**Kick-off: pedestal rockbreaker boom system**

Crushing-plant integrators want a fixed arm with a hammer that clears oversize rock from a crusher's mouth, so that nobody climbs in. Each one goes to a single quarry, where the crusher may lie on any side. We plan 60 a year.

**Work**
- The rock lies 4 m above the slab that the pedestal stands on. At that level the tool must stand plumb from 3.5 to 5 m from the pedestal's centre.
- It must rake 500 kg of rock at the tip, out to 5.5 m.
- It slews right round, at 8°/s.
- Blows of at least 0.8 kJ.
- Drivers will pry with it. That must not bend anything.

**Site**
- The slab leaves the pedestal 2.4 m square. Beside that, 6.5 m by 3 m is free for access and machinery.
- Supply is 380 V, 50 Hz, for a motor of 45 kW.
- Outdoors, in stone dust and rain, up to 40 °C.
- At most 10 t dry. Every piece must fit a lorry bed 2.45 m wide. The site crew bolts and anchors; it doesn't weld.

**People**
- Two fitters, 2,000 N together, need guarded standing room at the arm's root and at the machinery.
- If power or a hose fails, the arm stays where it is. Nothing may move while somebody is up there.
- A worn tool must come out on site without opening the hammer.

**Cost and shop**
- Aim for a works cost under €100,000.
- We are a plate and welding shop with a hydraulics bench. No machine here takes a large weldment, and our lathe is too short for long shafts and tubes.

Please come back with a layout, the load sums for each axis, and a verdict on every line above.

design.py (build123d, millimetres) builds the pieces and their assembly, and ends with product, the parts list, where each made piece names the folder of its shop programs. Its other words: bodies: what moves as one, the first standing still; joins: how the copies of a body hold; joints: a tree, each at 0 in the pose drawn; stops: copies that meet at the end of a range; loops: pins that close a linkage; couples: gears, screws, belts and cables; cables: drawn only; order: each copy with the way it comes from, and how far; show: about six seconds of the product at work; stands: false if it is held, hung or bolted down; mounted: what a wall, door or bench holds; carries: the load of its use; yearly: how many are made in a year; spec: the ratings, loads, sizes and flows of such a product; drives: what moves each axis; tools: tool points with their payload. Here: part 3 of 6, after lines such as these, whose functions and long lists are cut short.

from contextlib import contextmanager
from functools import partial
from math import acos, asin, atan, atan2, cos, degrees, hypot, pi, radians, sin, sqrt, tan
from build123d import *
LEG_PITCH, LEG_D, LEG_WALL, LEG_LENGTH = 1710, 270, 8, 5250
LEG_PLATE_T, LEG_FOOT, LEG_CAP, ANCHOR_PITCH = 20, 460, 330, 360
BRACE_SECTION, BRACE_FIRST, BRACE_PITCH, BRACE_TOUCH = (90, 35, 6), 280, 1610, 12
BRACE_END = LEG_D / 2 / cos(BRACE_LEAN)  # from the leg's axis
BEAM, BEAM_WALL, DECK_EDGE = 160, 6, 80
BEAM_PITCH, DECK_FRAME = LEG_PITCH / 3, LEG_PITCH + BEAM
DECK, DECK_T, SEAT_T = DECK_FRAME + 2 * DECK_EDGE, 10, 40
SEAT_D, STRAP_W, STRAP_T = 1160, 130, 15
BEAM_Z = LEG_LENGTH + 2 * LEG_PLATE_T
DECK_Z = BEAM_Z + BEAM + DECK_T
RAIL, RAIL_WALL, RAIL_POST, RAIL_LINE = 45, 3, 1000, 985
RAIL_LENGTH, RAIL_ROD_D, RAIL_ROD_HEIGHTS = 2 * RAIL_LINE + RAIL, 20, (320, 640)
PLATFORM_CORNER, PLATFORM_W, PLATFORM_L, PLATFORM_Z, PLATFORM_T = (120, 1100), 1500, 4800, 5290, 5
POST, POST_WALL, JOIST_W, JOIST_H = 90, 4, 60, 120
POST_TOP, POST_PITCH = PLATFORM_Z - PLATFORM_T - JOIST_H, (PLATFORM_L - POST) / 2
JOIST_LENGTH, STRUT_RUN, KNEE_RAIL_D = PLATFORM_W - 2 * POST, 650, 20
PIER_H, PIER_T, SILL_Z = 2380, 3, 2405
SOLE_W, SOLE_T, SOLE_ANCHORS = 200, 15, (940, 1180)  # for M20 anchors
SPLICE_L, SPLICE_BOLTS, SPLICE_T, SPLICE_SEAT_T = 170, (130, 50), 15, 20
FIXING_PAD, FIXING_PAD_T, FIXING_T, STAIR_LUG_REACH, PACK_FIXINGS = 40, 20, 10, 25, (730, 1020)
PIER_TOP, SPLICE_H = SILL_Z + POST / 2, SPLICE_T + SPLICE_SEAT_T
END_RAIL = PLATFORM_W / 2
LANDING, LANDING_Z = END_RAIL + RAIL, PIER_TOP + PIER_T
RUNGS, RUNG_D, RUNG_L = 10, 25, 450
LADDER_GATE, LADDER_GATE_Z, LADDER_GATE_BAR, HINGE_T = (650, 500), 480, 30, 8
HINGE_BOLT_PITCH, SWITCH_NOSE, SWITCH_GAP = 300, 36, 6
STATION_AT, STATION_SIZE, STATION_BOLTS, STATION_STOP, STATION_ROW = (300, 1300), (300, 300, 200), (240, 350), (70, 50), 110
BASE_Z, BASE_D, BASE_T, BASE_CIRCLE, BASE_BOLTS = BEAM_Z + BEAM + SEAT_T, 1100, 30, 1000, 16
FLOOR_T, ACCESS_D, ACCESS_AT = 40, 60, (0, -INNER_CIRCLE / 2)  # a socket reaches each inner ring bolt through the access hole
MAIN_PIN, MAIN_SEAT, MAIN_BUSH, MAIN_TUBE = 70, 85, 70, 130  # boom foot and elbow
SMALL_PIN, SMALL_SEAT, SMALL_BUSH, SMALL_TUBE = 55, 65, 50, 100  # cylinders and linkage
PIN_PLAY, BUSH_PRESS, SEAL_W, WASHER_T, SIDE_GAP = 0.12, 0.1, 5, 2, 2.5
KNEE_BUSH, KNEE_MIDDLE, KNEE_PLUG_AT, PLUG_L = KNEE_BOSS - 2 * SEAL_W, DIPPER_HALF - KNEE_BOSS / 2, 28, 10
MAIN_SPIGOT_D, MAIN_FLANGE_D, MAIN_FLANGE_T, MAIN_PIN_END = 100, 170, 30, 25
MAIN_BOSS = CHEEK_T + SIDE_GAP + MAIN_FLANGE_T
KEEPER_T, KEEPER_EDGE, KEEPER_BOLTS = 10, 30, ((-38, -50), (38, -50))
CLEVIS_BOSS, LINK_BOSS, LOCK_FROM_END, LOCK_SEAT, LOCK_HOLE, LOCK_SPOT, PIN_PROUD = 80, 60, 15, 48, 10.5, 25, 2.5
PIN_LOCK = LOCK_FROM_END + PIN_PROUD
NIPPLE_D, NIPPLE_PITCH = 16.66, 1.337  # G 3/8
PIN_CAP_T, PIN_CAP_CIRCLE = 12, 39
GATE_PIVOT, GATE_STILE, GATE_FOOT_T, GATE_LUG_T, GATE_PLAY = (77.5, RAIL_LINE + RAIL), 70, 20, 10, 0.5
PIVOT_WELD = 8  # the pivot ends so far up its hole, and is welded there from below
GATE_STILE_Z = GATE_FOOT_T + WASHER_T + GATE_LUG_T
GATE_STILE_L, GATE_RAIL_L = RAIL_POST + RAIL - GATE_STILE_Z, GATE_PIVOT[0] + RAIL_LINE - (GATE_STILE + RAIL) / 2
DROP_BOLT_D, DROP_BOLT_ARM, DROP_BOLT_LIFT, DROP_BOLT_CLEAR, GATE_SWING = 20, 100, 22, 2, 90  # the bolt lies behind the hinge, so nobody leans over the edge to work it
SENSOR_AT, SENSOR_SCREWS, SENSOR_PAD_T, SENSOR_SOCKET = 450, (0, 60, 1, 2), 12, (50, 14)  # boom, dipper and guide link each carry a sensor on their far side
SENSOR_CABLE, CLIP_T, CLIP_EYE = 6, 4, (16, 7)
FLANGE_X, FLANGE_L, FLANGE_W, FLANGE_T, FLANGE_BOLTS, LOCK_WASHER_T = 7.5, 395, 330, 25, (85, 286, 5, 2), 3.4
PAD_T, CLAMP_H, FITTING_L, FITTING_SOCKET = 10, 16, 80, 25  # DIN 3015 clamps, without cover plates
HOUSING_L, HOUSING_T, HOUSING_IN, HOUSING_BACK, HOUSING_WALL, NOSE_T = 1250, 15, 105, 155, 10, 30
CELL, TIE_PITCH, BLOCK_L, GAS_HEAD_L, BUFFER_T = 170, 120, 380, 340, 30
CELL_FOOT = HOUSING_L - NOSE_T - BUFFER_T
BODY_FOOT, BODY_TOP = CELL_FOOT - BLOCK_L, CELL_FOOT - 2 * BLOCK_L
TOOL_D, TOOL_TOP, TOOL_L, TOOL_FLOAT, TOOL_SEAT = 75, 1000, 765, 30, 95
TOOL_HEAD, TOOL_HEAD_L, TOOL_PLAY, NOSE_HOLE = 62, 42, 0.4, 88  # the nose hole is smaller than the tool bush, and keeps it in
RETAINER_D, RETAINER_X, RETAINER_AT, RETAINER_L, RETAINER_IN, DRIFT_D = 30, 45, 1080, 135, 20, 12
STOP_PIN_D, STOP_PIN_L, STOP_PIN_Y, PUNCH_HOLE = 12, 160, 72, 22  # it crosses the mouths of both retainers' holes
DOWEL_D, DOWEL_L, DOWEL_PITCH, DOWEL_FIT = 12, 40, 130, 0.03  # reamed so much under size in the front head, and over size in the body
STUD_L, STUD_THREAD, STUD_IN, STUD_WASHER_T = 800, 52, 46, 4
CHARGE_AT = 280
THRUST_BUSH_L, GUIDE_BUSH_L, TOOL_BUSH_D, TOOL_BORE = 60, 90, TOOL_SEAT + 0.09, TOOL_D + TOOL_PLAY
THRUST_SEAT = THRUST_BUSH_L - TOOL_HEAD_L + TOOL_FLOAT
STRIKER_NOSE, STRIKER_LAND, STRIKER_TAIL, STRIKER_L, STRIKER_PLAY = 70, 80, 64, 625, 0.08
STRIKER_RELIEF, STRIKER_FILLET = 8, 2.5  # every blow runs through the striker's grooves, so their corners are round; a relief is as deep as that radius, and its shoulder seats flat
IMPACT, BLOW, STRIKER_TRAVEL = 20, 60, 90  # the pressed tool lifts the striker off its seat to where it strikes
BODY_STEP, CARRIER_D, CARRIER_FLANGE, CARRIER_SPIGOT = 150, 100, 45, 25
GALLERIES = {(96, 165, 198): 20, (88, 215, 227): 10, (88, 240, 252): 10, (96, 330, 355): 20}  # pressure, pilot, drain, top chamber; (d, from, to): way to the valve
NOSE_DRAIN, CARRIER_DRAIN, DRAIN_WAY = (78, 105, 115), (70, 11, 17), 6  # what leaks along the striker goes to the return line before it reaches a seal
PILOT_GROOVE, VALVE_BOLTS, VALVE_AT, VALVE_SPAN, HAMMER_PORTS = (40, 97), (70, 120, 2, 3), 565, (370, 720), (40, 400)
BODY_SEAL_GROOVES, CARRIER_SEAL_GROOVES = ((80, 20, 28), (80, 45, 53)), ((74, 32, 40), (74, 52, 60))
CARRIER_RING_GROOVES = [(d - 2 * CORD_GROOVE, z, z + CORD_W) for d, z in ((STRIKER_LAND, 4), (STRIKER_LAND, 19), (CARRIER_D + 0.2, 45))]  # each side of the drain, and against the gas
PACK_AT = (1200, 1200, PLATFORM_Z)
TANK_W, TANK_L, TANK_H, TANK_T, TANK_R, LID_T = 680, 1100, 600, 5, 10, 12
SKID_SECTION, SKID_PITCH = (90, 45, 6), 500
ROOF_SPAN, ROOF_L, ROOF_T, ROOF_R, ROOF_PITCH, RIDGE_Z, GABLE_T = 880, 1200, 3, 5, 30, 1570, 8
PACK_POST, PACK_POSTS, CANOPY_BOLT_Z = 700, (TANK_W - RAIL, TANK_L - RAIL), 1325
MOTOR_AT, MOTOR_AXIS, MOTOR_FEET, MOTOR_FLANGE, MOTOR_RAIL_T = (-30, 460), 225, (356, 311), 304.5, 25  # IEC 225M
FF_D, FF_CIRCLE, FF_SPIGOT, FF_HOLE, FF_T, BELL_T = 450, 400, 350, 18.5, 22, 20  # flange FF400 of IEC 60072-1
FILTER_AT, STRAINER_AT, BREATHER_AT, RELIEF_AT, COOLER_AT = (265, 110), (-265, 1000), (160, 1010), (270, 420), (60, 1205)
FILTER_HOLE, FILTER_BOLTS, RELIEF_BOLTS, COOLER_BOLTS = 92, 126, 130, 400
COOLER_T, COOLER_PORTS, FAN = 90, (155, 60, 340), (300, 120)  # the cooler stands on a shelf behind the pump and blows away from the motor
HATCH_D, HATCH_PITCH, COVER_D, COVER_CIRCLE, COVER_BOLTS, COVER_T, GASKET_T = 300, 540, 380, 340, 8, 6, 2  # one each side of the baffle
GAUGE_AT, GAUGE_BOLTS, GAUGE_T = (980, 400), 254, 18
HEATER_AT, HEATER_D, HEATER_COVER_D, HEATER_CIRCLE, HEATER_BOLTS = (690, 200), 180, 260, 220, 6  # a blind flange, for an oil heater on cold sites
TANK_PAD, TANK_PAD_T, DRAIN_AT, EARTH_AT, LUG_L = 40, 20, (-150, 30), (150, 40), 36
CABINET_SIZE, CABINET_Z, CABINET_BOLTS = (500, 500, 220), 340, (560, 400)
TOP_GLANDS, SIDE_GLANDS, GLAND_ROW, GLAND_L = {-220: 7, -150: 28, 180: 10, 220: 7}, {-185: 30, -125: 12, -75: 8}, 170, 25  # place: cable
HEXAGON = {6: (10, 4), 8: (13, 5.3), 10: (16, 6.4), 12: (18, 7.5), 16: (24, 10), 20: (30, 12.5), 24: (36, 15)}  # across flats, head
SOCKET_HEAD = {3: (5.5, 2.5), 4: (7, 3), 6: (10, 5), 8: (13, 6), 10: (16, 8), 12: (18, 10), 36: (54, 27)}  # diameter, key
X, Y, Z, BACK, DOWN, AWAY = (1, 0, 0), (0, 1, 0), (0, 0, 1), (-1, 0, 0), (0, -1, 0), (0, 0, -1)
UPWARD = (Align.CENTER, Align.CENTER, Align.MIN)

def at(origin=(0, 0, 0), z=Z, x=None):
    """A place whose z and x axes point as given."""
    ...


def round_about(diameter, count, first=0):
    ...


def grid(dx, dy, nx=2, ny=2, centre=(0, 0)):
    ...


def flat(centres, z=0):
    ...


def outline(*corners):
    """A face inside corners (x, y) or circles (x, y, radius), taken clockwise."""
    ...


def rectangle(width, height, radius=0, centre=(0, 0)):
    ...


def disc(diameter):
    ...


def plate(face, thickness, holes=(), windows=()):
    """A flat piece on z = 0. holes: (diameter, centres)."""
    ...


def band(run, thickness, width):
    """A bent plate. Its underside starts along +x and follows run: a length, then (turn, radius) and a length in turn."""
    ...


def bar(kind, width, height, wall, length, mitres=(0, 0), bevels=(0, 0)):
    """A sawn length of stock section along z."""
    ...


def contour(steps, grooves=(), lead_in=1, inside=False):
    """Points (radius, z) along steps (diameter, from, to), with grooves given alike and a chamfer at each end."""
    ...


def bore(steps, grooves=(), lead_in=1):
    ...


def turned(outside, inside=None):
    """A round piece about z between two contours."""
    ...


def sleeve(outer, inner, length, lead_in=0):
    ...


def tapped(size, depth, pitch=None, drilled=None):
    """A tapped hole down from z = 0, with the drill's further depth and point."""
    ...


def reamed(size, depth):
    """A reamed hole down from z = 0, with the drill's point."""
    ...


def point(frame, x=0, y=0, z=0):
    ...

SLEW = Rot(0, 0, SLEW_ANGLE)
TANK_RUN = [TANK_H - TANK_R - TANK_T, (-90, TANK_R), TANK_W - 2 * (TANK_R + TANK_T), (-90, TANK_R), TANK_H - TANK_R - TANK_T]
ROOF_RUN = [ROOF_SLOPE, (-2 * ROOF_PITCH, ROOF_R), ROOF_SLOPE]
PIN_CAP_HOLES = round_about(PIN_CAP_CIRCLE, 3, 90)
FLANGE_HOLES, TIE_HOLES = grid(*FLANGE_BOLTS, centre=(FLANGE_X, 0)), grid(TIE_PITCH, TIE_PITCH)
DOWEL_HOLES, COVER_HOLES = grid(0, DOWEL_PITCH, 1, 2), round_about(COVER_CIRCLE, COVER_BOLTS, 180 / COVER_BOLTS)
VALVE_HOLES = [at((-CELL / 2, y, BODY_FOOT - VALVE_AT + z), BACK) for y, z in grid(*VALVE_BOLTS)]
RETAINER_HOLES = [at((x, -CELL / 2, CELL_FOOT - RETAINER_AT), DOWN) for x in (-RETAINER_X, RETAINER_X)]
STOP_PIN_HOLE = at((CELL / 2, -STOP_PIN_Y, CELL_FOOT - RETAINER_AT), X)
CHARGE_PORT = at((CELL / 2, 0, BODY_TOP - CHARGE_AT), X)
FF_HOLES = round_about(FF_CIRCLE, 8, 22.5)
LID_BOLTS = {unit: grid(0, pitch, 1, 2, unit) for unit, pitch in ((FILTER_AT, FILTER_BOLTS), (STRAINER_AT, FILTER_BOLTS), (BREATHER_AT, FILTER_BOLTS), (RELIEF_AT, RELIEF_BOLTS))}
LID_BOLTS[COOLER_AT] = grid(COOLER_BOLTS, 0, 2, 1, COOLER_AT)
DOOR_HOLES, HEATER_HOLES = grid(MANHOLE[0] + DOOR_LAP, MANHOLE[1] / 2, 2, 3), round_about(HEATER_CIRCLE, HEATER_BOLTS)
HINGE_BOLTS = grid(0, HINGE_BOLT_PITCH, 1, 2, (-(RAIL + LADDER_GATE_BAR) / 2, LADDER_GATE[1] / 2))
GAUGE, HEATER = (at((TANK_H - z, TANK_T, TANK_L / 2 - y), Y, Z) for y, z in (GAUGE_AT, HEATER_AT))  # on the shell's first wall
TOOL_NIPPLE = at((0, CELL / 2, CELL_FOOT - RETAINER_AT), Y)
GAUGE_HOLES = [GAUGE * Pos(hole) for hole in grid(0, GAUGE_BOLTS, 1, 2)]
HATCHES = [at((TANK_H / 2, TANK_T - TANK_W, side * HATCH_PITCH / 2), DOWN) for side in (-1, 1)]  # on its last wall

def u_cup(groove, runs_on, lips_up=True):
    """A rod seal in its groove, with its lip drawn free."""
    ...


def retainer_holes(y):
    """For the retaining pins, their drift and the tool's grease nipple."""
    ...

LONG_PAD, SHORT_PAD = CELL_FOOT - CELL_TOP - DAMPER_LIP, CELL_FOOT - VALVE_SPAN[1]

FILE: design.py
def make_front_pad():
    middle = CELL_FOOT - LONG_PAD / 2
    holes = [(ACCESS_D, [(0, CHARGE_AT - middle)]), (PUNCH_HOLE, [(STOP_PIN_Y, RETAINER_AT - middle)])]
    return plate(rectangle(2 * HOUSING_IN, LONG_PAD), HOUSING_IN - CELL / 2, holes)


def make_side_pad():
    return plate(rectangle(CELL, LONG_PAD), HOUSING_IN - CELL / 2, retainer_holes(CELL_FOOT - RETAINER_AT - LONG_PAD / 2))


def make_back_pad():
    return plate(rectangle(2 * HOUSING_IN, SHORT_PAD), HOUSING_IN - CELL / 2, [(PUNCH_HOLE, [(STOP_PIN_Y, CELL_FOOT - RETAINER_AT - SHORT_PAD / 2)])])


# ---------------------------------------------------------------- Hammer cell
(_, CUSHION_TOP, LAND_BORE_FROM), *_ = GALLERIES
BODY_BORE = bore([(STRIKER_NOSE, 0, LAND_BORE_FROM), (STRIKER_LAND, LAND_BORE_FROM, BLOCK_L)])
BODY_GROOVES = [*BODY_SEAL_GROOVES, NOSE_DRAIN, *GALLERIES, (STRIKER_LAND + 0.3, BODY_STEP, CUSHION_TOP)]  # the last is the pocket that cushions an idle blow
CARRIER_DRAIN_Z = sum(CARRIER_DRAIN[1:]) / 2
OIL_WAYS = [(at((-CELL / 2, 0, z), BACK), DRAIN_WAY) for z in (sum(NOSE_DRAIN[1:]) / 2, BLOCK_L - CARRIER_SPIGOT + CARRIER_DRAIN_Z)]
OIL_WAYS += [(at((-CELL / 2, 0, (start + end) / 2), BACK), way) for (_, start, end), way in GALLERIES.items()]
FRONT_HEAD_BORE = bore([(TOOL_SEAT, 0, CELL_FOOT - TOOL_TOP), (TOOL_D + 5, CELL_FOOT - TOOL_TOP, BLOCK_L)])
GAS_HEAD_BORE = [*bore([(CARRIER_D + 0.2, 0, CARRIER_FLANGE), (CARRIER_D - 10, CARRIER_FLANGE, 186)])[:-1], (0, 185)]


def cell_block(length, inside):
    with BuildPart() as block:
        Box(CELL, CELL, length, align=UPWARD)
        add(turned([p for p in inside if p[0]]), mode=Mode.SUBTRACT)
    return block.part


def make_gas_head():
    with BuildPart() as head:
        add(cell_block(GAS_HEAD_L, GAS_HEAD_BORE))
        with Locations(*TIE_HOLES):
            Cylinder(12.5, GAS_HEAD_L, align=UPWARD, mode=Mode.SUBTRACT)
        with Locations(CHARGE_PORT):
            add(tapped(20, 18, 1.5, CELL / 3), mode=Mode.SUBTRACT)
    return head.part


def make_hammer_body():
    with BuildPart() as body:
        add(cell_block(BLOCK_L, BODY_BORE))
        with Locations(*TIE_HOLES):
            Cylinder(12.5, BLOCK_L, align=UPWARD, mode=Mode.SUBTRACT)
        for diameter, start, end in BODY_GROOVES:
            with Locations((0, 0, start)):
                Cylinder(diameter / 2, end - start, align=UPWARD, mode=Mode.SUBTRACT)
        for place, way in OIL_WAYS:
            with Locations(place):
                Cylinder(way / 2, CELL, mode=Mode.SUBTRACT)
        with Locations(*VALVE_HOLES):
            add(tapped(12, 22), mode=Mode.SUBTRACT)
        with Locations(*[at((x, y, 0), AWAY) for x, y in DOWEL_HOLES]):
            add(reamed(DOWEL_D + DOWEL_FIT, DOWEL_L / 2 + 2), mode=Mode.SUBTRACT)
    return body.part

def make_front_head():
    with BuildPart() as head:
        add(cell_block(BLOCK_L, FRONT_HEAD_BORE))
        with Locations(*[(x, y, BLOCK_L) for x, y in TIE_HOLES]):
            add(tapped(24, 52), mode=Mode.SUBTRACT)
        with Locations(*[(x, y, BLOCK_L) for x, y in DOWEL_HOLES]):
            add(reamed(DOWEL_D - DOWEL_FIT, DOWEL_L / 2 + 2), mode=Mode.SUBTRACT)
        with Locations(*RETAINER_HOLES):
            Cylinder(RETAINER_D / 2 + 0.25, 2 * (RETAINER_L + RETAINER_IN), mode=Mode.SUBTRACT)
            Cylinder(DRIFT_D / 2, 2 * CELL, mode=Mode.SUBTRACT)
        with Locations(STOP_PIN_HOLE):
            Cylinder(STOP_PIN_D / 2, 2 * CELL, mode=Mode.SUBTRACT)
        with Locations(TOOL_NIPPLE):
            add(tapped(NIPPLE_D, 12, NIPPLE_PITCH, CELL / 4), mode=Mode.SUBTRACT)
    return head.part


STRIKER_FOOT = TOOL_TOP - TOOL_FLOAT + IMPACT
STRIKER_STEP = STRIKER_FOOT - BODY_FOOT + BODY_STEP
STRIKER_NECK = STRIKER_FOOT - BODY_TOP - CARRIER_SPIGOT - STRIKER_TRAVEL
STRIKER_STEPS = [(STRIKER_NOSE - STRIKER_PLAY, 0, STRIKER_STEP), (STRIKER_LAND - STRIKER_PLAY, STRIKER_STEP, STRIKER_NECK), (STRIKER_TAIL - STRIKER_PLAY, STRIKER_NECK, STRIKER_L)]
STRIKER_GROOVES = [(STRIKER_NOSE - 2 * STRIKER_FILLET, STRIKER_STEP - STRIKER_RELIEF, STRIKER_STEP),  # a relief for the grinding wheel at each shoulder
                   (STRIKER_TAIL - 2 * STRIKER_FILLET, STRIKER_NECK, STRIKER_NECK + STRIKER_RELIEF),
                   (STRIKER_LAND - 6, *(STRIKER_STEP + z for z in PILOT_GROOVE))]  # at impact this one drains the valve's pilot


def striker_blank():
    return turned(contour(STRIKER_STEPS, lead_in=2))


def make_striker():
    with BuildPart() as striker:
        add(striker_blank())
        with BuildSketch(Plane.XZ):
            for diameter, start, end in STRIKER_GROOVES:
                with Locations((diameter / 2, start)):
                    RectangleRounded(STRIKER_LAND / 2, end - start, STRIKER_FILLET, align=(Align.MIN, Align.MIN))
        revolve(axis=Axis.Z, mode=Mode.SUBTRACT)
    return striker.part


CARRIER_WAYS = [Rot(0, 0, angle) * at((STRIKER_LAND / 2, 0, CARRIER_DRAIN_Z), X) for angle in (0, 180)]


def make_seal_carrier():
    length = CARRIER_SPIGOT + CARRIER_FLANGE
    outside = contour([(STRIKER_LAND - 0.06, 0, CARRIER_SPIGOT), (CARRIER_D, CARRIER_SPIGOT, length)], [*CARRIER_RING_GROOVES, (STRIKER_LAND - 3, *CARRIER_DRAIN[1:])])
    with BuildPart() as carrier:
        add(turned(outside, bore([(STRIKER_TAIL, 0, length)], [CARRIER_DRAIN, *CARRIER_SEAL_GROOVES])))
        with Locations(*CARRIER_WAYS):
            Cylinder(2, STRIKER_LAND - STRIKER_TAIL, mode=Mode.SUBTRACT)
    return carrier.part


def make_nose_seal():
    return u_cup(BODY_SEAL_GROOVES[0], STRIKER_NOSE - STRIKER_PLAY)


def make_tail_seal():
    return u_cup(CARRIER_SEAL_GROOVES[0], STRIKER_TAIL - STRIKER_PLAY)


def make_thrust_bush():
    """Its lip takes the thrust of the tool's shoulder."""
    inside = bore([(TOOL_BORE, 0, THRUST_SEAT - 1.5), (TOOL_HEAD + 2 * TOOL_PLAY, THRUST_SEAT, THRUST_BUSH_L)])
    inside.insert(3, (TOOL_BORE / 2 - 1.5, THRUST_SEAT))  # no sharp corner to crack from
    return turned(contour([(TOOL_BUSH_D, 0, THRUST_BUSH_L)], lead_in=2), inside)


def make_tool_bush():
    return sleeve(TOOL_BUSH_D, TOOL_BORE, GUIDE_BUSH_L, 2)


def make_retaining_pin():
    return turned(contour([(RETAINER_D, 0, RETAINER_L)], lead_in=2))


def socket_plug(diameter, length, key, depth):
    with BuildPart() as plug:
        with Locations(at(z=AWAY)):
            Cylinder(diameter / 2, length, align=UPWARD)
        with BuildSketch():
            RegularPolygon(key / 2, 6, major_radius=False)
        extrude(amount=-depth, mode=Mode.SUBTRACT)
    return plug.part


def make_stop_pin():
    """A slotted spring pin, as it sits in its hole."""
    with BuildPart() as spring_pin:
        add(turned(contour([(STOP_PIN_D, -STOP_PIN_L, 0)], lead_in=1.25), bore([(STOP_PIN_D - 5, -STOP_PIN_L, 0)], lead_in=0)))
        with Locations((0, -STOP_PIN_D / 2, -STOP_PIN_L)):
            Box(1.5, STOP_PIN_D, STOP_PIN_L, align=UPWARD, mode=Mode.SUBTRACT)
    return spring_pin.part


def make_dowel():
    return turned(contour([(DOWEL_D + 0.01, 0, DOWEL_L)]))


def make_moil_point():
    """Its top is at z = 0; the retaining pins lie in two flats."""
    flat, slot = RETAINER_X - RETAINER_D / 2 - 0.3, TOOL_FLOAT + 5
    with BuildPart() as tool:
        add(turned([(5, -TOOL_L), (TOOL_D / 2, 150 - TOOL_L), (TOOL_D / 2, -TOOL_HEAD_L - 2), (TOOL_D / 2 - 2, -TOOL_HEAD_L), (TOOL_HEAD / 2, -TOOL_HEAD_L), (TOOL_HEAD / 2, -2), (TOOL_HEAD / 2 - 2, 0)]))
        with BuildSketch(Plane.XZ):
            with Locations(*[(side * (flat + RETAINER_D / 2), TOOL_TOP - RETAINER_AT - slot / 2) for side in (-1, 1)]):
                SlotCenterToCenter(slot, RETAINER_D, rotation=90)
        extrude(amount=TOOL_D, both=True, mode=Mode.SUBTRACT)
    return tool.part


def make_hammer_valve():
    """The reversing valve with its accumulator, on the body's back; z = 0 is the body's foot."""
    top, foot = (BODY_FOOT - depth for depth in VALVE_SPAN)
    with BuildPart() as valve:
        with Locations((-CELL / 2 - 30, 0, foot)):
            Box(60, 130, top - foot, align=UPWARD)
            Box(30, 40, top - foot + 40, align=UPWARD)
        with Locations((-CELL / 2, 0, BLOCK_L)):  # it seats on the body alone
            Box(4, 130, top, align=UPWARD, mode=Mode.SUBTRACT)
        with Locations(at((-CELL / 2 - 2, 0, top + 100), BACK)):
            add(turned([(60, 0), (80, 12), (80, 46), (60, 58)]))
        with Locations(*[at((-CELL / 2 - 55, y, BODY_FOOT - HAMMER_PORTS[1]), BACK) for y in (-HAMMER_PORTS[0], HAMMER_PORTS[0])]):
            Cylinder(19, 13, align=UPWARD)
        with Locations(*VALVE_HOLES):
            Cylinder(6.5, 60, align=UPWARD, mode=Mode.SUBTRACT)
        with Locations(*[hole * Pos(0, 0, 42) for hole in VALVE_HOLES]):
            Cylinder(10, 20, align=UPWARD, mode=Mode.SUBTRACT)
    return valve.part


def make_charging_valve():
    with BuildPart() as valve:
        add(turned(contour([(20, -14, 0), (14, 0, 25)])))
        with BuildSketch():
            RegularPolygon(13.5, 6, major_radius=False)
        extrude(amount=12)
    return valve.part


def make_lock_washer():
    return sleeve(30.7, 21.4, LOCK_WASHER_T)


def make_through_bolt():
    """A waisted stud, DIN 2510 form L, with two flats on its top to drive it by."""
    with BuildPart() as stud:
        add(turned([(11.4, -STUD_L), (12, 0.6 - STUD_L), (12, STUD_THREAD - STUD_L), (9, STUD_THREAD + 12 - STUD_L), (9, -STUD_THREAD - 12), (12, -STUD_THREAD), (12, -0.6), (11.4, 0)]))
        with BuildSketch():
            Circle(8)
            Rectangle(12, 16, mode=Mode.INTERSECT)
        extrude(amount=14)
    return stud.part


def make_through_bolt_washer():
    return sleeve(44, 25, STUD_WASHER_T)


# ---------------------------------------------------------------- Power pack
def make_tank_skid():
    return bar("channel", *SKID_SECTION, TANK_L)


def make_tank_shell():
    with BuildPart() as shell:
        add(band(TANK_RUN, TANK_T, TANK_L))
        with Locations(*GAUGE_HOLES):
            Cylinder(5.5, 4 * TANK_T, mode=Mode.SUBTRACT)
        with Locations(*HATCHES):
            Cylinder(HATCH_D / 2, 4 * TANK_T, mode=Mode.SUBTRACT)
        with Locations(HEATER):
            Cylinder(HEATER_D / 2, 4 * TANK_T, mode=Mode.SUBTRACT)
    return shell.part


def tank_section(height):
    half, floor = TANK_W / 2 - TANK_T, TANK_T + TANK_R
    return outline((-half, height), (half, height), (half - TANK_R, floor, TANK_R), (TANK_R - half, floor, TANK_R))


def make_tank_front():
    return plate(tank_section(TANK_H), TANK_T)


def make_tank_back():
    return plate(tank_section(TANK_H), TANK_T, [(24, [DRAIN_AT])])


def make_tank_pad():
    return plate(rectangle(TANK_PAD, TANK_PAD, 5), TANK_PAD_T, [(10, [(0, 0)])])  # welded all round, so that no thread opens into the oil


def make_drain_pad():
    return plate(rectangle(TANK_PAD, TANK_PAD, 5), TANK_PAD_T, [(20, [(0, 0)])])


def make_hatch_ring():
    return plate(disc(COVER_D), TANK_PAD_T, [(10, COVER_HOLES), (HATCH_D + 12, [(0, 0)])])  # welded inside and out


def make_hatch_gasket():
    return plate(disc(COVER_D), GASKET_T, [(11, COVER_HOLES), (HATCH_D + 12, [(0, 0)])])


def make_hatch_cover():
    return plate(disc(COVER_D), COVER_T, [(11, COVER_HOLES)])


def make_blind_flange_ring():
    return plate(disc(HEATER_COVER_D), TANK_PAD_T, [(10, HEATER_HOLES), (HEATER_D + 12, [(0, 0)])])


def make_blind_flange_gasket():
    return plate(disc(HEATER_COVER_D), GASKET_T, [(11, HEATER_HOLES), (HEATER_D + 12, [(0, 0)])])


def make_blind_flange():
    return plate(disc(HEATER_COVER_D), COVER_T, [(11, HEATER_HOLES)])


def make_drain_plug():
    return socket_plug(20, 10, 10, 5)


def make_earth_lug():
    with BuildPart() as lug:
        add(plate(rectangle(30, 17, 6, (-5, 0)), 2, [(10.5, [(0, 0)])]))
        with Locations(at((-LUG_L, 0, 4.5), X)):
            Cylinder(4.5, LUG_L - 16, align=UPWARD)
    return lug.part


def make_tank_baffle():
    return plate(tank_section(TANK_H * 3 / 4), TANK_T, windows=[rectangle(200, 120, 40, (180, 75))])


def make_tank_lid():
    holes = [(FILTER_HOLE, [FILTER_AT, STRAINER_AT, BREATHER_AT]), (10, [hole for pair in LID_BOLTS.values() for hole in pair])]
    with BuildSketch() as face:
        add(rectangle(TANK_W + 20, TANK_L + 20, 10, (0, TANK_L / 2)))
        add(rectangle(COOLER_BOLTS + 40, 2 * (COOLER_AT[1] - TANK_L) + COOLER_T, 10, (COOLER_AT[0], TANK_L)))  # the cooler's shelf
    return plate(face.sketch, LID_T, holes)


def make_motor_rail():
    return plate(rectangle(70, MOTOR_FEET[1] + 74, 6), MOTOR_RAIL_T, [(16, grid(0, MOTOR_FEET[1], 1, 2))])


def make_pack_post():
    return bar("box", RAIL, RAIL, RAIL_WALL, PACK_POST)


def make_gable():
    half, slope = ROOF_SPAN / 2, tan(radians(ROOF_PITCH))
    crown = (0, -ROOF_R / cos(radians(ROOF_PITCH)), ROOF_R)
    return plate(outline((-half, -half * slope), crown, (half, -half * slope), (half, -half * slope - 25), (TANK_W / 2 - RAIL, -half * slope - 25), (0, -150, -40), (RAIL - TANK_W / 2, -half * slope - 25), (-half, -half * slope - 25)), GABLE_T,
                 [(11, grid(PACK_POSTS[0], 0, 2, 1, (0, CANOPY_BOLT_Z - RIDGE_Z)))])


def make_ridge_beam():
    return bar("box", RAIL, RAIL, RAIL_WALL, TANK_L + 2 * TANK_PAD_T)


def make_roof():
    return band(ROOF_RUN, ROOF_T, ROOF_L)


def make_lifting_eye():
    slope = tan(radians(ROOF_PITCH))
    crown = (0, -ROOF_R / cos(radians(ROOF_PITCH)), -ROOF_R - ROOF_T)
    foot = ROOF_T / cos(radians(ROOF_PITCH)) - 45 * slope
    return plate(outline((-45, foot), (0, 55, 38), (45, foot), crown), GABLE_T, [(40, [(0, 55)])])


def make_motor():
    """IEC 225M on feet and flange (B35); z = 0 is the feet's underside, the shaft points along +y."""
    axis = at((0, 0, MOTOR_AXIS), Y)
    with BuildPart() as motor:
        with Locations(axis):
            add(turned([(150, -420), (205, -380), (205, -230), *contour([(350, -230, MOTOR_FLANGE - FF_T), (FF_D, MOTOR_FLANGE - FF_T, MOTOR_FLANGE), (FF_SPIGOT, MOTOR_FLANGE, MOTOR_FLANGE + 5)], lead_in=0)]))
        with Locations(*[axis * Rot(0, 0, angle) * Pos(188, 0, 0) for angle in range(-200, 21, 11)]):  # fins
            Box(32, 5, 460)
        with Locations(*grid(MOTOR_FEET[0], 0, 2, 1)):
            Box(70, MOTOR_FEET[1] + 64, 25, align=UPWARD)
        with Locations(*grid(MOTOR_FEET[0] - 90, 0, 2, 1)):
            Box(24, 350, 130, align=UPWARD)
        with Locations((-225, 60, MOTOR_AXIS + 10)):  # terminal box
            Box(130, 130, 150)
        with Locations(*[at((0, -423, MOTOR_AXIS), Y)]):  # the fan cowl's grille
            for diameter in range(80, 290, 40):
                add(sleeve(diameter, diameter - 22, 9), mode=Mode.SUBTRACT)
        with Locations(*grid(*MOTOR_FEET)):
            Cylinder(9.25, 25, align=UPWARD, mode=Mode.SUBTRACT)
        with Locations(*[axis * hole for hole in flat(FF_HOLES, MOTOR_FLANGE)]):
            Cylinder(FF_HOLE / 2, 2 * FF_T, mode=Mode.SUBTRACT)
    return motor.part


def make_pump():
    """A gear pump on its bell housing, along z from the motor's flange."""
    with BuildPart() as pump:
        add(turned([(FF_D / 2, 0), (FF_D / 2, BELL_T), (165, BELL_T), (100, 170), (100, 185)]))
        Cylinder(FF_SPIGOT / 2 + 0.03, 6, align=UPWARD, mode=Mode.SUBTRACT)
        with BuildSketch(Plane.XY.offset(185)):
            RectangleRounded(120, 150, 30)
        extrude(amount=125)
        with Locations(at((0, 0, 250), X)):  # suction and pressure ports
            Cylinder(28, 170)
        with Locations(*FF_HOLES):
            Cylinder(FF_HOLE / 2, BELL_T, align=UPWARD, mode=Mode.SUBTRACT)
    return pump.part


def lid_unit(above, below):
    """A unit that hangs through the tank's lid on an oval flange."""
    flange = outline((0, FILTER_BOLTS / 2, 15), (0, 0, 56), (0, -FILTER_BOLTS / 2, 15), (0, 0, 56))
    with BuildPart() as unit:
        add(plate(flange, 10, [(11, grid(0, FILTER_BOLTS, 1, 2))]))
        add(turned(contour([(FILTER_HOLE - 6, -below, 0), *above], lead_in=3)))
    return unit.part


def make_return_filter():
    return lid_unit([(88, 0, 80), (96, 80, 100), (36, 100, 125)], 330)


def make_suction_strainer():
    return lid_unit([(80, 0, 30), (54, 30, 70)], 500)


def make_breather():
    return lid_unit([(50, 0, 30), (80, 30, 80)], 150)


def make_relief_block():
    """The arm's return passes through it, and what it relieves or unloads joins that on the way to the cooler."""
    with BuildPart() as block:
        add(plate(rectangle(80, RELIEF_BOLTS + 30, 6), 10, [(11, grid(0, RELIEF_BOLTS, 1, 2))]))
        Box(80, 96, 110, align=UPWARD)
        with Locations((0, 0, 110)):  # pressure filter
            Cylinder(36, 170, align=UPWARD)
        with Locations(at((40, 0, 65), X)):  # gauge
            Cylinder(34, 26, align=UPWARD)
    return block.part


def make_oil_cooler():
    """The fan draws air through the core toward +y."""
    fan = at((0, COOLER_T / 2, 200), Y)
    with BuildPart() as cooler:
        add(plate(rectangle(COOLER_BOLTS + 30, COOLER_T, 6), 10, [(11, grid(COOLER_BOLTS, 0, 2, 1))]))
        Box(COOLER_BOLTS - 40, COOLER_T, 380, align=UPWARD)
        with Locations(*[(0, -COOLER_T / 2, z) for z in range(50, 350, 20)]):  # the core's tubes
            Box(COOLER_BOLTS - 140, 12, 8, mode=Mode.SUBTRACT)
        with Locations(fan):  # the fan with its motor, in a shroud
            Cylinder(FAN[0] / 2, FAN[1], align=UPWARD)
        with Locations(fan * Pos(0, 0, FAN[1] - 6)):  # its guard
            for diameter in range(120, FAN[0], 32):
                add(sleeve(diameter, diameter - 16, 6), mode=Mode.SUBTRACT)
    return cooler.part


def make_level_gauge():
    with BuildPart() as gauge:
        add(plate(rectangle(40, GAUGE_BOLTS + 40, 19), GAUGE_T, [(10.5, grid(0, GAUGE_BOLTS, 1, 2))]))
        with Locations((0, 0, GAUGE_T)):
            Box(20, GAUGE_BOLTS - 50, 6, mode=Mode.SUBTRACT)
    return gauge.part


def make_gauge_bolt():
    with BuildPart() as bolt:
        add(make_bolt(10, 35))
        with Locations(at(z=AWAY)):
            Cylinder(2, 35, align=UPWARD, mode=Mode.SUBTRACT)
    return bolt.part


STOP_AT, STOP_SCREWS = (150, 150), (48, 0, 2, 1)
CABINET_GLANDS = [(at((-x, CABINET_SIZE[1] / 2, GLAND_ROW), Y), d) for x, d in TOP_GLANDS.items()] + [(at((CABINET_SIZE[0] / 2, y, GLAND_ROW), X), d) for y, d in SIDE_GLANDS.items()]
CABINET_GLANDS.append((at((-20, -CABINET_SIZE[1] / 2, GLAND_ROW), DOWN), 8))  # the tank's earth lead
STATION_GLANDS = [(at((STATION_SIZE[0] / 2, y, STATION_ROW), X), d) for y, d in ((-40, 30), (40, 8), (80, SENSOR_CABLE), (120, SENSOR_CABLE))] + [(at((0, -STATION_SIZE[1] / 2, STATION_ROW), DOWN), 30)]


def enclosure(size, bolts, glands, stop_at):
    """A steel case on a back plate, with an isolator's handle on its door and the screw holes of a stop button opposite."""
    width, height, depth = size
    with BuildPart() as case:
        add(plate(rectangle(bolts[0] + 40, bolts[1] + 40, 8), 10, [(11, grid(*bolts))]))
        Box(width, height, depth - 20, align=UPWARD)
        Box(width - 16, height - 16, depth, align=UPWARD)  # door
        for place, cable in glands:
            with Locations(place):
                Cylinder(cable / 2 + 6, GLAND_L, align=UPWARD)
                Cylinder(cable / 2 + 0.25, GLAND_L, align=UPWARD, mode=Mode.SUBTRACT)
        with Locations((-stop_at[0], stop_at[1], depth)):
            Cylinder(32, 25, align=UPWARD)
        with Locations(*flat(grid(*STOP_SCREWS, stop_at), depth)):
            Cylinder(2, 2 * 12, mode=Mode.SUBTRACT)
    return case.part


def make_control_cabinet():
    return enclosure(CABINET_SIZE, CABINET_BOLTS, CABINET_GLANDS, STOP_AT)


def make_floor_station():
    return enclosure(STATION_SIZE, STATION_BOLTS, STATION_GLANDS, STATION_STOP)


def make_stop_button():
    with BuildPart() as button:
        add(plate(rectangle(68, 68, 6), 4, [(4.5, grid(*STOP_SCREWS))]))
        add(turned(contour([(36, 0, 30), (22, 30, 42), (40, 42, 56)], lead_in=2)))
    return button.part


# ---------------------------------------------------------------- Screws and nuts
def hexagon(size, height):
    with BuildPart() as head:
        with BuildSketch():
            RegularPolygon(HEXAGON[size][0] / 2, 6, major_radius=False)
        extrude(amount=height)
    return head.part


def make_bolt(size, length):
    with BuildPart() as bolt:
        add(hexagon(size, HEXAGON[size][1]))
        add(turned([(size / 2 - 0.6, -length), (size / 2, 0.6 - length), (size / 2, 0)]))
    return bolt.part


def make_screw(size, length):
    head, socket = SOCKET_HEAD[size]
    with BuildPart() as screw:
        add(turned([(size / 2 - 0.3, -length), (size / 2, 0.3 - length), (size / 2, 0), (head / 2, 0), (head / 2, size)]))
        with BuildSketch(Plane.XY.offset(size)):
            RegularPolygon(socket / 2, 6, major_radius=False)
        extrude(amount=-size / 2, mode=Mode.SUBTRACT)
    return screw.part


def make_nut(size, height, insert=0):
    with BuildPart() as nut:
        add(hexagon(size, height))
        if insert:
            add(turned([(0.75 * size, height), (0.64 * size, height + insert)]))
        Cylinder(size / 2, height + insert, align=UPWARD, mode=Mode.SUBTRACT)
    return nut.part


# ---------------------------------------------------------------- The plan of assembly: each copy's place, body, joins and step
places, bodies, joins, order = {}, {}, [], []
SIDES = (Pos(), Rot(0, 180, 0))  # the operator's side, and the far side


def heading(frame, way):
    return [round(v, 6) for v in point(frame, *way).sub(frame.position).normalized()]


def way_in(frame, come, far, then):
    moves = [[far * v for v in come], *(list(point(frame, *move) - frame.position) for move in then)]
    return {"path": moves} if then else {"from": come, "travel": far}


def put(body, frame, piece, where=Pos(), way=None, own=Z, far=300, then=(), **joined):
    """Fits copies of a piece, one by one. Each comes from `way` in the frame, or else from its `own` direction.
    then: further moves of its way out, in the frame. joined: kind of join = copies."""
    names = []
    for place in where if isinstance(where, list) else [where]:
        places.setdefault(piece, []).append(frame * place)
        names.append(name := f"{piece}-{len(places[piece])}")
        bodies.setdefault(body, []).append(name)
        order.append({"put": [name], **way_in(frame, heading(frame, way) if way else heading(frame * place, own), far, then)})
        joins.extend([name, other, kind] for kind, others in joined.items() for other in (others if isinstance(others, list) else [others]))
    return names if isinstance(where, list) else names[0]


@contextmanager
def group(name, frame, way, far, then=()):
    """What is fitted inside the block is built aside, and then comes as one."""
    start = len(order)
    yield
    order[start:] = [{"group": name, "steps": order[start:]}, {"put": ["@" + name], **way_in(frame, heading(frame, way), far, then)}]


@contextmanager
def unit():
    """The parts of one bought unit go in together."""
    start = len(order)
    yield
    order[start:] = [{**order[start], "put": [name for step in order[start:] for name in step["put"]]}]


def pour(fit, piece, where, into):
    """Resin that is cast where it stays."""
    order[-1] = {"put": [fit(piece, where, glue=into)], "in_place": "poured"}


def pair(inner, thickness, x=0, y=0):
    """Two plates, one each side of the arm's plane."""
    return [Pos(x, y, inner), Pos(x, y, -inner - thickness)]


def copies(piece, shape):
    return [place * shape for place in places[piece]]


def fit_bushes(fit, size, tube, centre, half):
    """A bush and a dust seal in each end of a tube."""
    length = MAIN_BUSH if size == "Main" else SMALL_BUSH
    fit(f"{size} bush", [centre * side * Pos(0, 0, half - SEAL_W - length) for side in SIDES], press=tube)
    fit(f"{size} dust seal", [centre * side * Pos(0, 0, half - SEAL_W) for side in SIDES], press=tube)


def weld_bosses(fit, piece, centre, half, plates):
    return [fit(piece, centre * side * Pos(0, 0, half + SIDE_GAP), weld=held) for side, held in zip(SIDES, plates)]


def fit_washers(fit, size, centre, half, way):
    fit(f"{size} thrust washer", [centre * side * Pos(0, 0, half + SIDE_GAP - WASHER_T) for side in SIDES], way)


def fit_lock(fit, hole, then=(), bolt="Locking bolt", seat=LOCK_SEAT):
    fit(bolt, hole * at((seat, 0, 0), X), far=2 * seat + 24, then=then)
    fit("Locking nut", hole * at((-seat, 0, 0), BACK), far=20, then=then)


def fit_pin(fit, piece, centre, half, then=()):
    fit(piece, centre * Pos(0, 0, -half), far=2 * half + 20)
    if piece == "Knee pin":
        fit("Grease plug", centre * at((0, 0, KNEE_PLUG_AT - half), AWAY), far=60)
    fit_lock(fit, centre * Pos(0, 0, PIN_LOCK - half), then)
    fit("Grease nipple", centre * Pos(0, 0, half), far=30)


def fit_cap(fit, end):
    fit("Small thrust washer", end * Pos(0, 0, -WASHER_T))
    fit("Pin cap", end)
    fit("Cap screw", [end * hole for hole in flat(PIN_CAP_HOLES, PIN_CAP_T)], far=40)


def fit_main_pin(fit, piece, centre, half, way):
    face = half + SIDE_GAP + MAIN_BOSS
    fit_washers(fit, "Main", centre, half, way)
    fit(piece, centre * Pos(0, 0, -face), far=2 * face + 50)
    fit("Keeper", centre * Pos(0, 0, face), own=DOWN, far=40)
    fit("Keeper bolt", [centre * hole for hole in flat(KEEPER_BOLTS, face + KEEPER_T)], far=40)
    fit("Grease nipple", centre * Pos(0, 0, face + MAIN_PIN_END), far=30)


def fit_sensor(fit, piece, pad):
    fit(piece, pad * Pos(0, 0, SENSOR_PAD_T), far=60)
    fit("Box screw", [pad * hole for hole in flat(grid(*SENSOR_SCREWS), SENSOR_PAD_T + 4)], far=40)


def fit_clips(fit, pads):
    fit("Cable clip", [pad * Pos(0, 0, PAD_T) for pad in pads], far=40)
    fit("Clip bolt", [pad * Pos(0, 0, PAD_T + CLIP_T) for pad in pads], far=40)


def bolt_lugs(fit, pads):
    fit("Pad bolt", [pad * Pos(0, 0, FIXING_PAD_T + FIXING_T) for pad in pads], far=40)


def bolt_splices(fit, seats):
    fit("Post bolt", [seat * hole for seat in seats for hole in flat(grid(*SPLICE_BOLTS), SPLICE_H)], far=40)


def build_tower():
    fit = partial(put, "tower", Pos())
    corners = round_about(LEG_PITCH * sqrt(2), 4, -135)
    feet, legs = fit("Tower foot", flat(corners)), []
    for corner, foot in zip(corners, feet):
        legs.append(fit("Tower leg", Pos(*corner, LEG_PLATE_T), weld=foot))
        ribs = [Pos(*corner, LEG_PLATE_T) * Rot(0, 0, 22.5 + 45 * k) * at((LEG_D / 2, 6, 0), DOWN) for k in range(8)]
        fit("Tower rib", ribs, Z, weld=[foot, legs[-1]])
    for k in range(4):
        for tier in range(3):
            crossed = []
            for side in (Pos(), Rot(0, 0, 180)):
                brace = Rot(0, 0, 90 * k) * Pos(0, -LEG_PITCH / 2, BRACE_FIRST + tier * BRACE_PITCH) * side * at((BRACE_END - LEG_PITCH / 2, 0, 0), (1, 0, 1), (-1, 0, 1))
                crossed.append(fit("Tower brace", brace, own=Y, weld=[legs[k], legs[(k + 1) % 4], *crossed]))
    caps = [fit("Tower cap", Pos(*corner, BEAM_Z - LEG_PLATE_T), weld=leg) for corner, leg in zip(corners, legs)]
    lines, level, beams, bays = [x for x, _ in grid(BEAM_PITCH, 0, 4, 1)], BEAM_Z + BEAM / 2, [], [[]]
    for x, under in zip(lines, ([caps[0], caps[3]], [], [], caps[1:3])):
        beams.append(fit("Deck beam", at((x, -DECK_FRAME / 2, level), Y), Z, weld=under + bays[-1]))
        if x < lines[-1]:
            bays.append(fit("Deck nogging", [at((x + BEAM / 2, y, level), X) for y in lines], Z, weld=beams[-1]))
    rows = [list(row) for row in zip(*bays[1:])]
    for y, row, ends in zip(lines, rows, (caps[:2], [], [], caps[2:])):
        fit("Deck strap", at(((LEG_CAP - LEG_PITCH) / 2, y, BEAM_Z - STRAP_T / 2), X), AWAY, far=100, weld=row + beams[1:3] + ends)
    for angle, piece, length, held in ((90, "Deck side edge", DECK_FRAME, beams[-1]), (270, "Deck side edge", DECK_FRAME, beams[0]), (0, "Deck front edge", DECK, beams), (180, "Deck front edge", DECK, beams)):
        fit(piece, Rot(0, 0, angle) * at((-length / 2, -DECK_FRAME / 2, level), X, Z), own=Y, weld=held)
    seat = fit("Deck seat", SLEW * Pos(0, 0, BASE_Z - SEAT_T), weld=beams[1:3] + rows[1] + rows[2])
    deck = [fit("Deck plate", Rot(0, 0, angle) * Pos(0, 0, DECK_Z - DECK_T), weld=[seat, *beams, *row]) for angle, row in ((180, rows[0]), (0, rows[-1]))]
    top, rod_line = DECK_Z + RAIL_POST + RAIL / 2, RAIL_LINE + (RAIL + RAIL_ROD_D) / 2
    middle, fronts, rails = fit("Rail post", Pos(-350, -RAIL_LINE, DECK_Z), weld=deck[0]), [], []
    for side in (-1, 1):
        posts = [fit("Rail post", Pos(side * RAIL_LINE, y, DECK_Z), weld=deck[y > 0]) for y in (-RAIL_LINE, -90, RAIL_LINE)]
        rails.append(fit("Side rail", at((side * RAIL_LINE, -RAIL_LENGTH / 2, top), Y), Z, weld=posts))
        fit("Rail rod", [at((side * rod_line, -RAIL_LENGTH / 2, DECK_Z + z), Y) for z in RAIL_ROD_HEIGHTS], (side, 0, 0), weld=posts)
        fronts.append(posts[0])
    fit("Front rail", at((RAIL - RAIL_LENGTH / 2, -RAIL_LINE, top), X), Z, weld=[middle, *rails])
    fit("Rail rod", [at((-RAIL_LENGTH / 2, -rod_line, DECK_Z + z), X) for z in RAIL_ROD_HEIGHTS], DOWN, weld=[middle, *fronts])
    build_deck_gate(deck[1])


DECK_GATE = Pos(*GATE_PIVOT, DECK_Z)


def build_deck_gate(deck):
    fixed, gate, bolt = (partial(put, body, DECK_GATE) for body in ("tower", "deck gate", "drop bolt"))
    top, along = GATE_STILE_Z + GATE_STILE_L, lambda z: at((-GATE_STILE / 2, 0, z), BACK)
    with group("gate pivot", DECK_GATE, Z, top + 50):
        fixed("Gate pivot", Pos(0, 0, PIVOT_WELD), weld=fixed("Gate foot", weld=deck))
    fixed("Small thrust washer", Pos(0, 0, GATE_FOOT_T), far=top + 50)
    with group("deck gate", DECK_GATE, Z, top + 50):
        stile = gate("Gate stile", Pos(0, 0, GATE_STILE_Z), weld=gate("Gate lug", Pos(0, 0, GATE_STILE_Z - GATE_LUG_T)))
        bars = gate("Gate rail", [along(z) for z in (top - RAIL_POST + RAIL / 2, top - RAIL / 2)], weld=stile) + gate("Gate rod", [along(z) for z in RAIL_ROD_HEIGHTS], weld=stile)
        gate("Rail post", Pos(-RAIL_LINE - GATE_PIVOT[0], 0, top - RAIL_POST), BACK, weld=bars)
        with group("drop bolt", DECK_GATE, Z, 100):
            rod = bolt("Drop bolt", Pos(DROP_BOLT_ARM, 0, DROP_BOLT_CLEAR))
            for z, way in ((GATE_STILE_Z, AWAY), (top - DROP_BOLT_LIFT - GATE_LUG_T, Z)):
                bolt("Drop bolt collar", Pos(DROP_BOLT_ARM, 0, z), way, far=100, weld=rod)
        gate("Gate lug", Pos(0, 0, top), weld=stile)


# Places on the platform, from its corner. A seat or pad has z out of what it is welded to, and a pad's x points to its lug's weld or its switch's target
PLATFORM = Pos(*PLATFORM_CORNER)

POST_ROWS, POST_LINES = (POST / 2, PLATFORM_W - POST / 2), [POST / 2 + k * POST_PITCH for k in range(3)]
RAIL_STATIONS = [y for _, y in grid(0, (PLATFORM_L - RAIL) / 5, 1, 6, (0, PLATFORM_L / 2))]
POST_FEET, POST_HEADS = ([at((x, y, z), way) for x in POST_ROWS for y in POST_LINES] for z, way in ((PIER_TOP, Z), (POST_TOP, AWAY)))
STRUT_HEAD = at((PLATFORM_W - POST - STRUT_RUN, POST_LINES[1], POST_TOP), AWAY, Y)
RUNG_PITCH = (PLATFORM_Z - LANDING_Z) / RUNGS
OUTER_STILE_PADS = [at((RUNG_L + 1.5 * RAIL, PLATFORM_L - STAIR_LUG_REACH, z), Z, Y) for z in (PIER_TOP, PLATFORM_Z)]
INNER_STILE_PADS = [at((RAIL + STAIR_LUG_REACH, PLATFORM_L, LANDING_Z + k * RUNG_PITCH), Y, BACK) for k in (0.7, RUNGS - 1.3)]
LADDER_HINGE = at((PLATFORM_W - END_RAIL - RAIL - FIXING_PAD_T - HINGE_T - LADDER_GATE_BAR / 2, PLATFORM_L - RAIL - LADDER_GATE_BAR / 2, PLATFORM_Z + LADDER_GATE_Z), Z, BACK)
HINGE_PADS = [LADDER_HINGE * at((-LADDER_GATE_BAR / 2 - HINGE_T - FIXING_PAD_T, y, z), X) for y, z in HINGE_BOLTS]
SWITCH_PADS = [at((RAIL / 2, RAIL_STATIONS[1] - RAIL / 2, DECK_Z + 1.5 * RAIL), DOWN, BACK),  # it sees the open deck gate
               at((RAIL / 2, PLATFORM_L - RAIL, PLATFORM_Z + LADDER_GATE_Z - SWITCH_GAP - SWITCH_NOSE), DOWN, Z)]  # and this the shut ladder gate
PACK = Pos(*PACK_AT)
PACK_PADS = [at((x, y, 0), Z, BACK if x > 0 else X) for x, y in grid(*PACK_FIXINGS, centre=(0, TANK_L / 2))]


def build_pier():
    fit, far_wall = partial(put, "tower", PLATFORM), []
    soles = fit("Platform sole", flat(grid(0, (PLATFORM_L - SOLE_W) / 2, 1, 3, (PLATFORM_W / 2, PLATFORM_L / 2))))
    posts = [[fit("Pier post", Pos(x, y, SOLE_T), weld=sole) for y, sole in zip(POST_LINES, soles)] for x in POST_ROWS]
    end_sills = [fit("Pier end sill", at((POST, y, SILL_Z), X), Z, weld=[posts[0][k], posts[1][k]]) for k, y in enumerate(POST_LINES)]
    for k in range(2):
        sills = [fit("Pier side sill", at((x, POST_LINES[k] + POST / 2, SILL_Z), Y), Z, weld=row[k:k + 2]) for x, row in zip(POST_ROWS, posts)]
        fit("Pier top", flat(grid(0, (POST_PITCH - POST) / 2, 1, 2, (PLATFORM_W / 2, POST_LINES[k] + POST_PITCH / 2)), PIER_TOP), weld=sills)
    for seat, *held in zip(POST_FEET, posts[0] + posts[1], end_sills * 2):
        fit("Post seat", seat, weld=held)
    fit("Fixing pad", OUTER_STILE_PADS[0], weld=end_sills[-1])
    panels = [(at((x, PLATFORM_L * (2 * k + 1) / 4, z), way), row[k:k + 2]) for z in (PIER_H / 4, PIER_H * 3 / 4) for x, way, row in ((0, BACK, posts[0]), (PLATFORM_W, X, posts[1])) for k in (1, 0)]
    door, held = panels.pop(0)
    fit("Fixing pad", [door * hole * SIDES[1] for hole in flat(DOOR_HOLES)], weld=fit("Pier door side", door, weld=held))
    for panel, held in panels:
        fit("Pier side", panel, weld=held)
    for z in (PIER_H / 4, PIER_H * 3 / 4):
        ends = [fit("Pier end", at((PLATFORM_W / 2, y, z), way), Z, far=PLATFORM_Z, weld=[posts[0][k], posts[1][k]]) for y, way, k in ((0, DOWN, 0), (PLATFORM_L, Y, 2))]
        far_wall.append(ends[1])
    fit("Pier door", door * Pos(0, 0, PIER_T))
    fit("Pad bolt", [door * hole for hole in flat(DOOR_HOLES, 2 * PIER_T)], far=40)
    build_floor_station(far_wall)


def build_posts():
    fit, on_seat = partial(put, "tower", PLATFORM), Pos(0, 0, SPLICE_SEAT_T)
    for k, (foot, head) in enumerate(zip(POST_FEET, POST_HEADS)):
        with group(f"post {k + 1}", PLATFORM, Z, 100):
            post = fit("Platform post", foot * Pos(0, 0, SPLICE_H))
            fit("Post flange", [foot * on_seat, head * on_seat], own=AWAY, weld=post)
            if k == 2:  # behind the ladder
                fit("Fixing pad", INNER_STILE_PADS, weld=post)
            if k == 4:  # in the middle of the outer row
                strut = fit("Platform strut", at((PLATFORM_W - POST, POST_LINES[1], POST_TOP - SPLICE_H - STRUT_RUN), (-1, 0, 1), (1, 0, 1)), Y, weld=post)
                fit("Post flange", STRUT_HEAD * on_seat, Z, weld=strut)
        bolt_splices(fit, [foot])


def build_platform():
    fit, level = partial(put, "tower", PLATFORM), POST_TOP + JOIST_H / 2
    edge, top = PLATFORM_W - RAIL / 2, PLATFORM_Z + RAIL_POST + RAIL / 2
    with group("platform", PLATFORM, Z, 1500):
        stringers = [fit("Platform stringer", at((POST_ROWS[0], 0, level), Y), Z)]
        joists = fit("Platform joist", [at((POST, y, level), X) for _, y in grid(0, (PLATFORM_L - JOIST_W) / 8, 1, 9, (0, PLATFORM_L / 2))], Z, weld=stringers)
        stringers.append(fit("Platform stringer", at((POST_ROWS[1], 0, level), Y), Z, weld=joists))
        fit("Platform runner", at((1050, 0, POST_TOP), Y, AWAY), AWAY, weld=joists)
        for seat, held in zip([*POST_HEADS, STRUT_HEAD], [*([stringer, joist] for stringer in stringers for joist in joists[::4]), joists[4]]):
            fit("Post seat", seat, weld=held)
        plates = [fit("Platform plate", Pos(PLATFORM_W / 2, PLATFORM_L * (2 * k + 1) / 8, PLATFORM_Z - PLATFORM_T), weld=stringers) for k in range(4)]
        put("tower", PACK, "Fixing pad", PACK_PADS, weld=plates[0])
        fit("Fixing pad", OUTER_STILE_PADS[1], weld=plates[-1])
        inner, outer = ([fit("Rail post", Pos(x, y, PLATFORM_Z), weld=plates[int(4 * y / PLATFORM_L)]) for y in RAIL_STATIONS] for x in (RAIL / 2, edge))
        for uprights, x, knee_x, way in ((inner, RAIL / 2, -KNEE_RAIL_D / 2, BACK), (outer, edge, PLATFORM_W + KNEE_RAIL_D / 2, X)):
            rail = fit("Platform rail", at((x, 0, top), Y), Z, weld=uprights)
            fit("Platform knee rail", at((knee_x, 0, PLATFORM_Z + RAIL_POST / 2), Y), way, weld=uprights)
        for k in (0, -1):
            post = fit("Rail post", Pos(edge - END_RAIL, RAIL_STATIONS[k], PLATFORM_Z), weld=plates[k])
            fit("Platform end rail", at((PLATFORM_W - END_RAIL - RAIL, RAIL_STATIONS[k], top), X), Z, weld=[post, rail])
        fit("End knee rail", at((PLATFORM_W - END_RAIL - RAIL, PLATFORM_L + KNEE_RAIL_D / 2, PLATFORM_Z + RAIL_POST / 2), X), Y, weld=[post, outer[-1]])
        fit("Fixing pad", HINGE_PADS, far=60, weld=post)
        for pad, upright in zip(SWITCH_PADS, (inner[1], inner[-1])):
            fit("Grey sensor pad", pad, far=60, weld=upright)
    bolt_splices(fit, [*POST_HEADS, STRUT_HEAD])


def build_ladder_gate():
    fit = partial(put, "tower", PLATFORM)
    for pad in SWITCH_PADS:
        fit_sensor(fit, "Gate switch", pad)
    with unit():
        fit("Ladder gate hinge", LADDER_HINGE, DOWN, then=[(100, 0, 0), (0, 0, 1000)])
        put("ladder gate", PLATFORM, "Ladder gate", LADDER_HINGE)
    fit("Pad bolt", [pad * Pos(0, 0, FIXING_PAD_T + HINGE_T) for pad in HINGE_PADS], far=40)
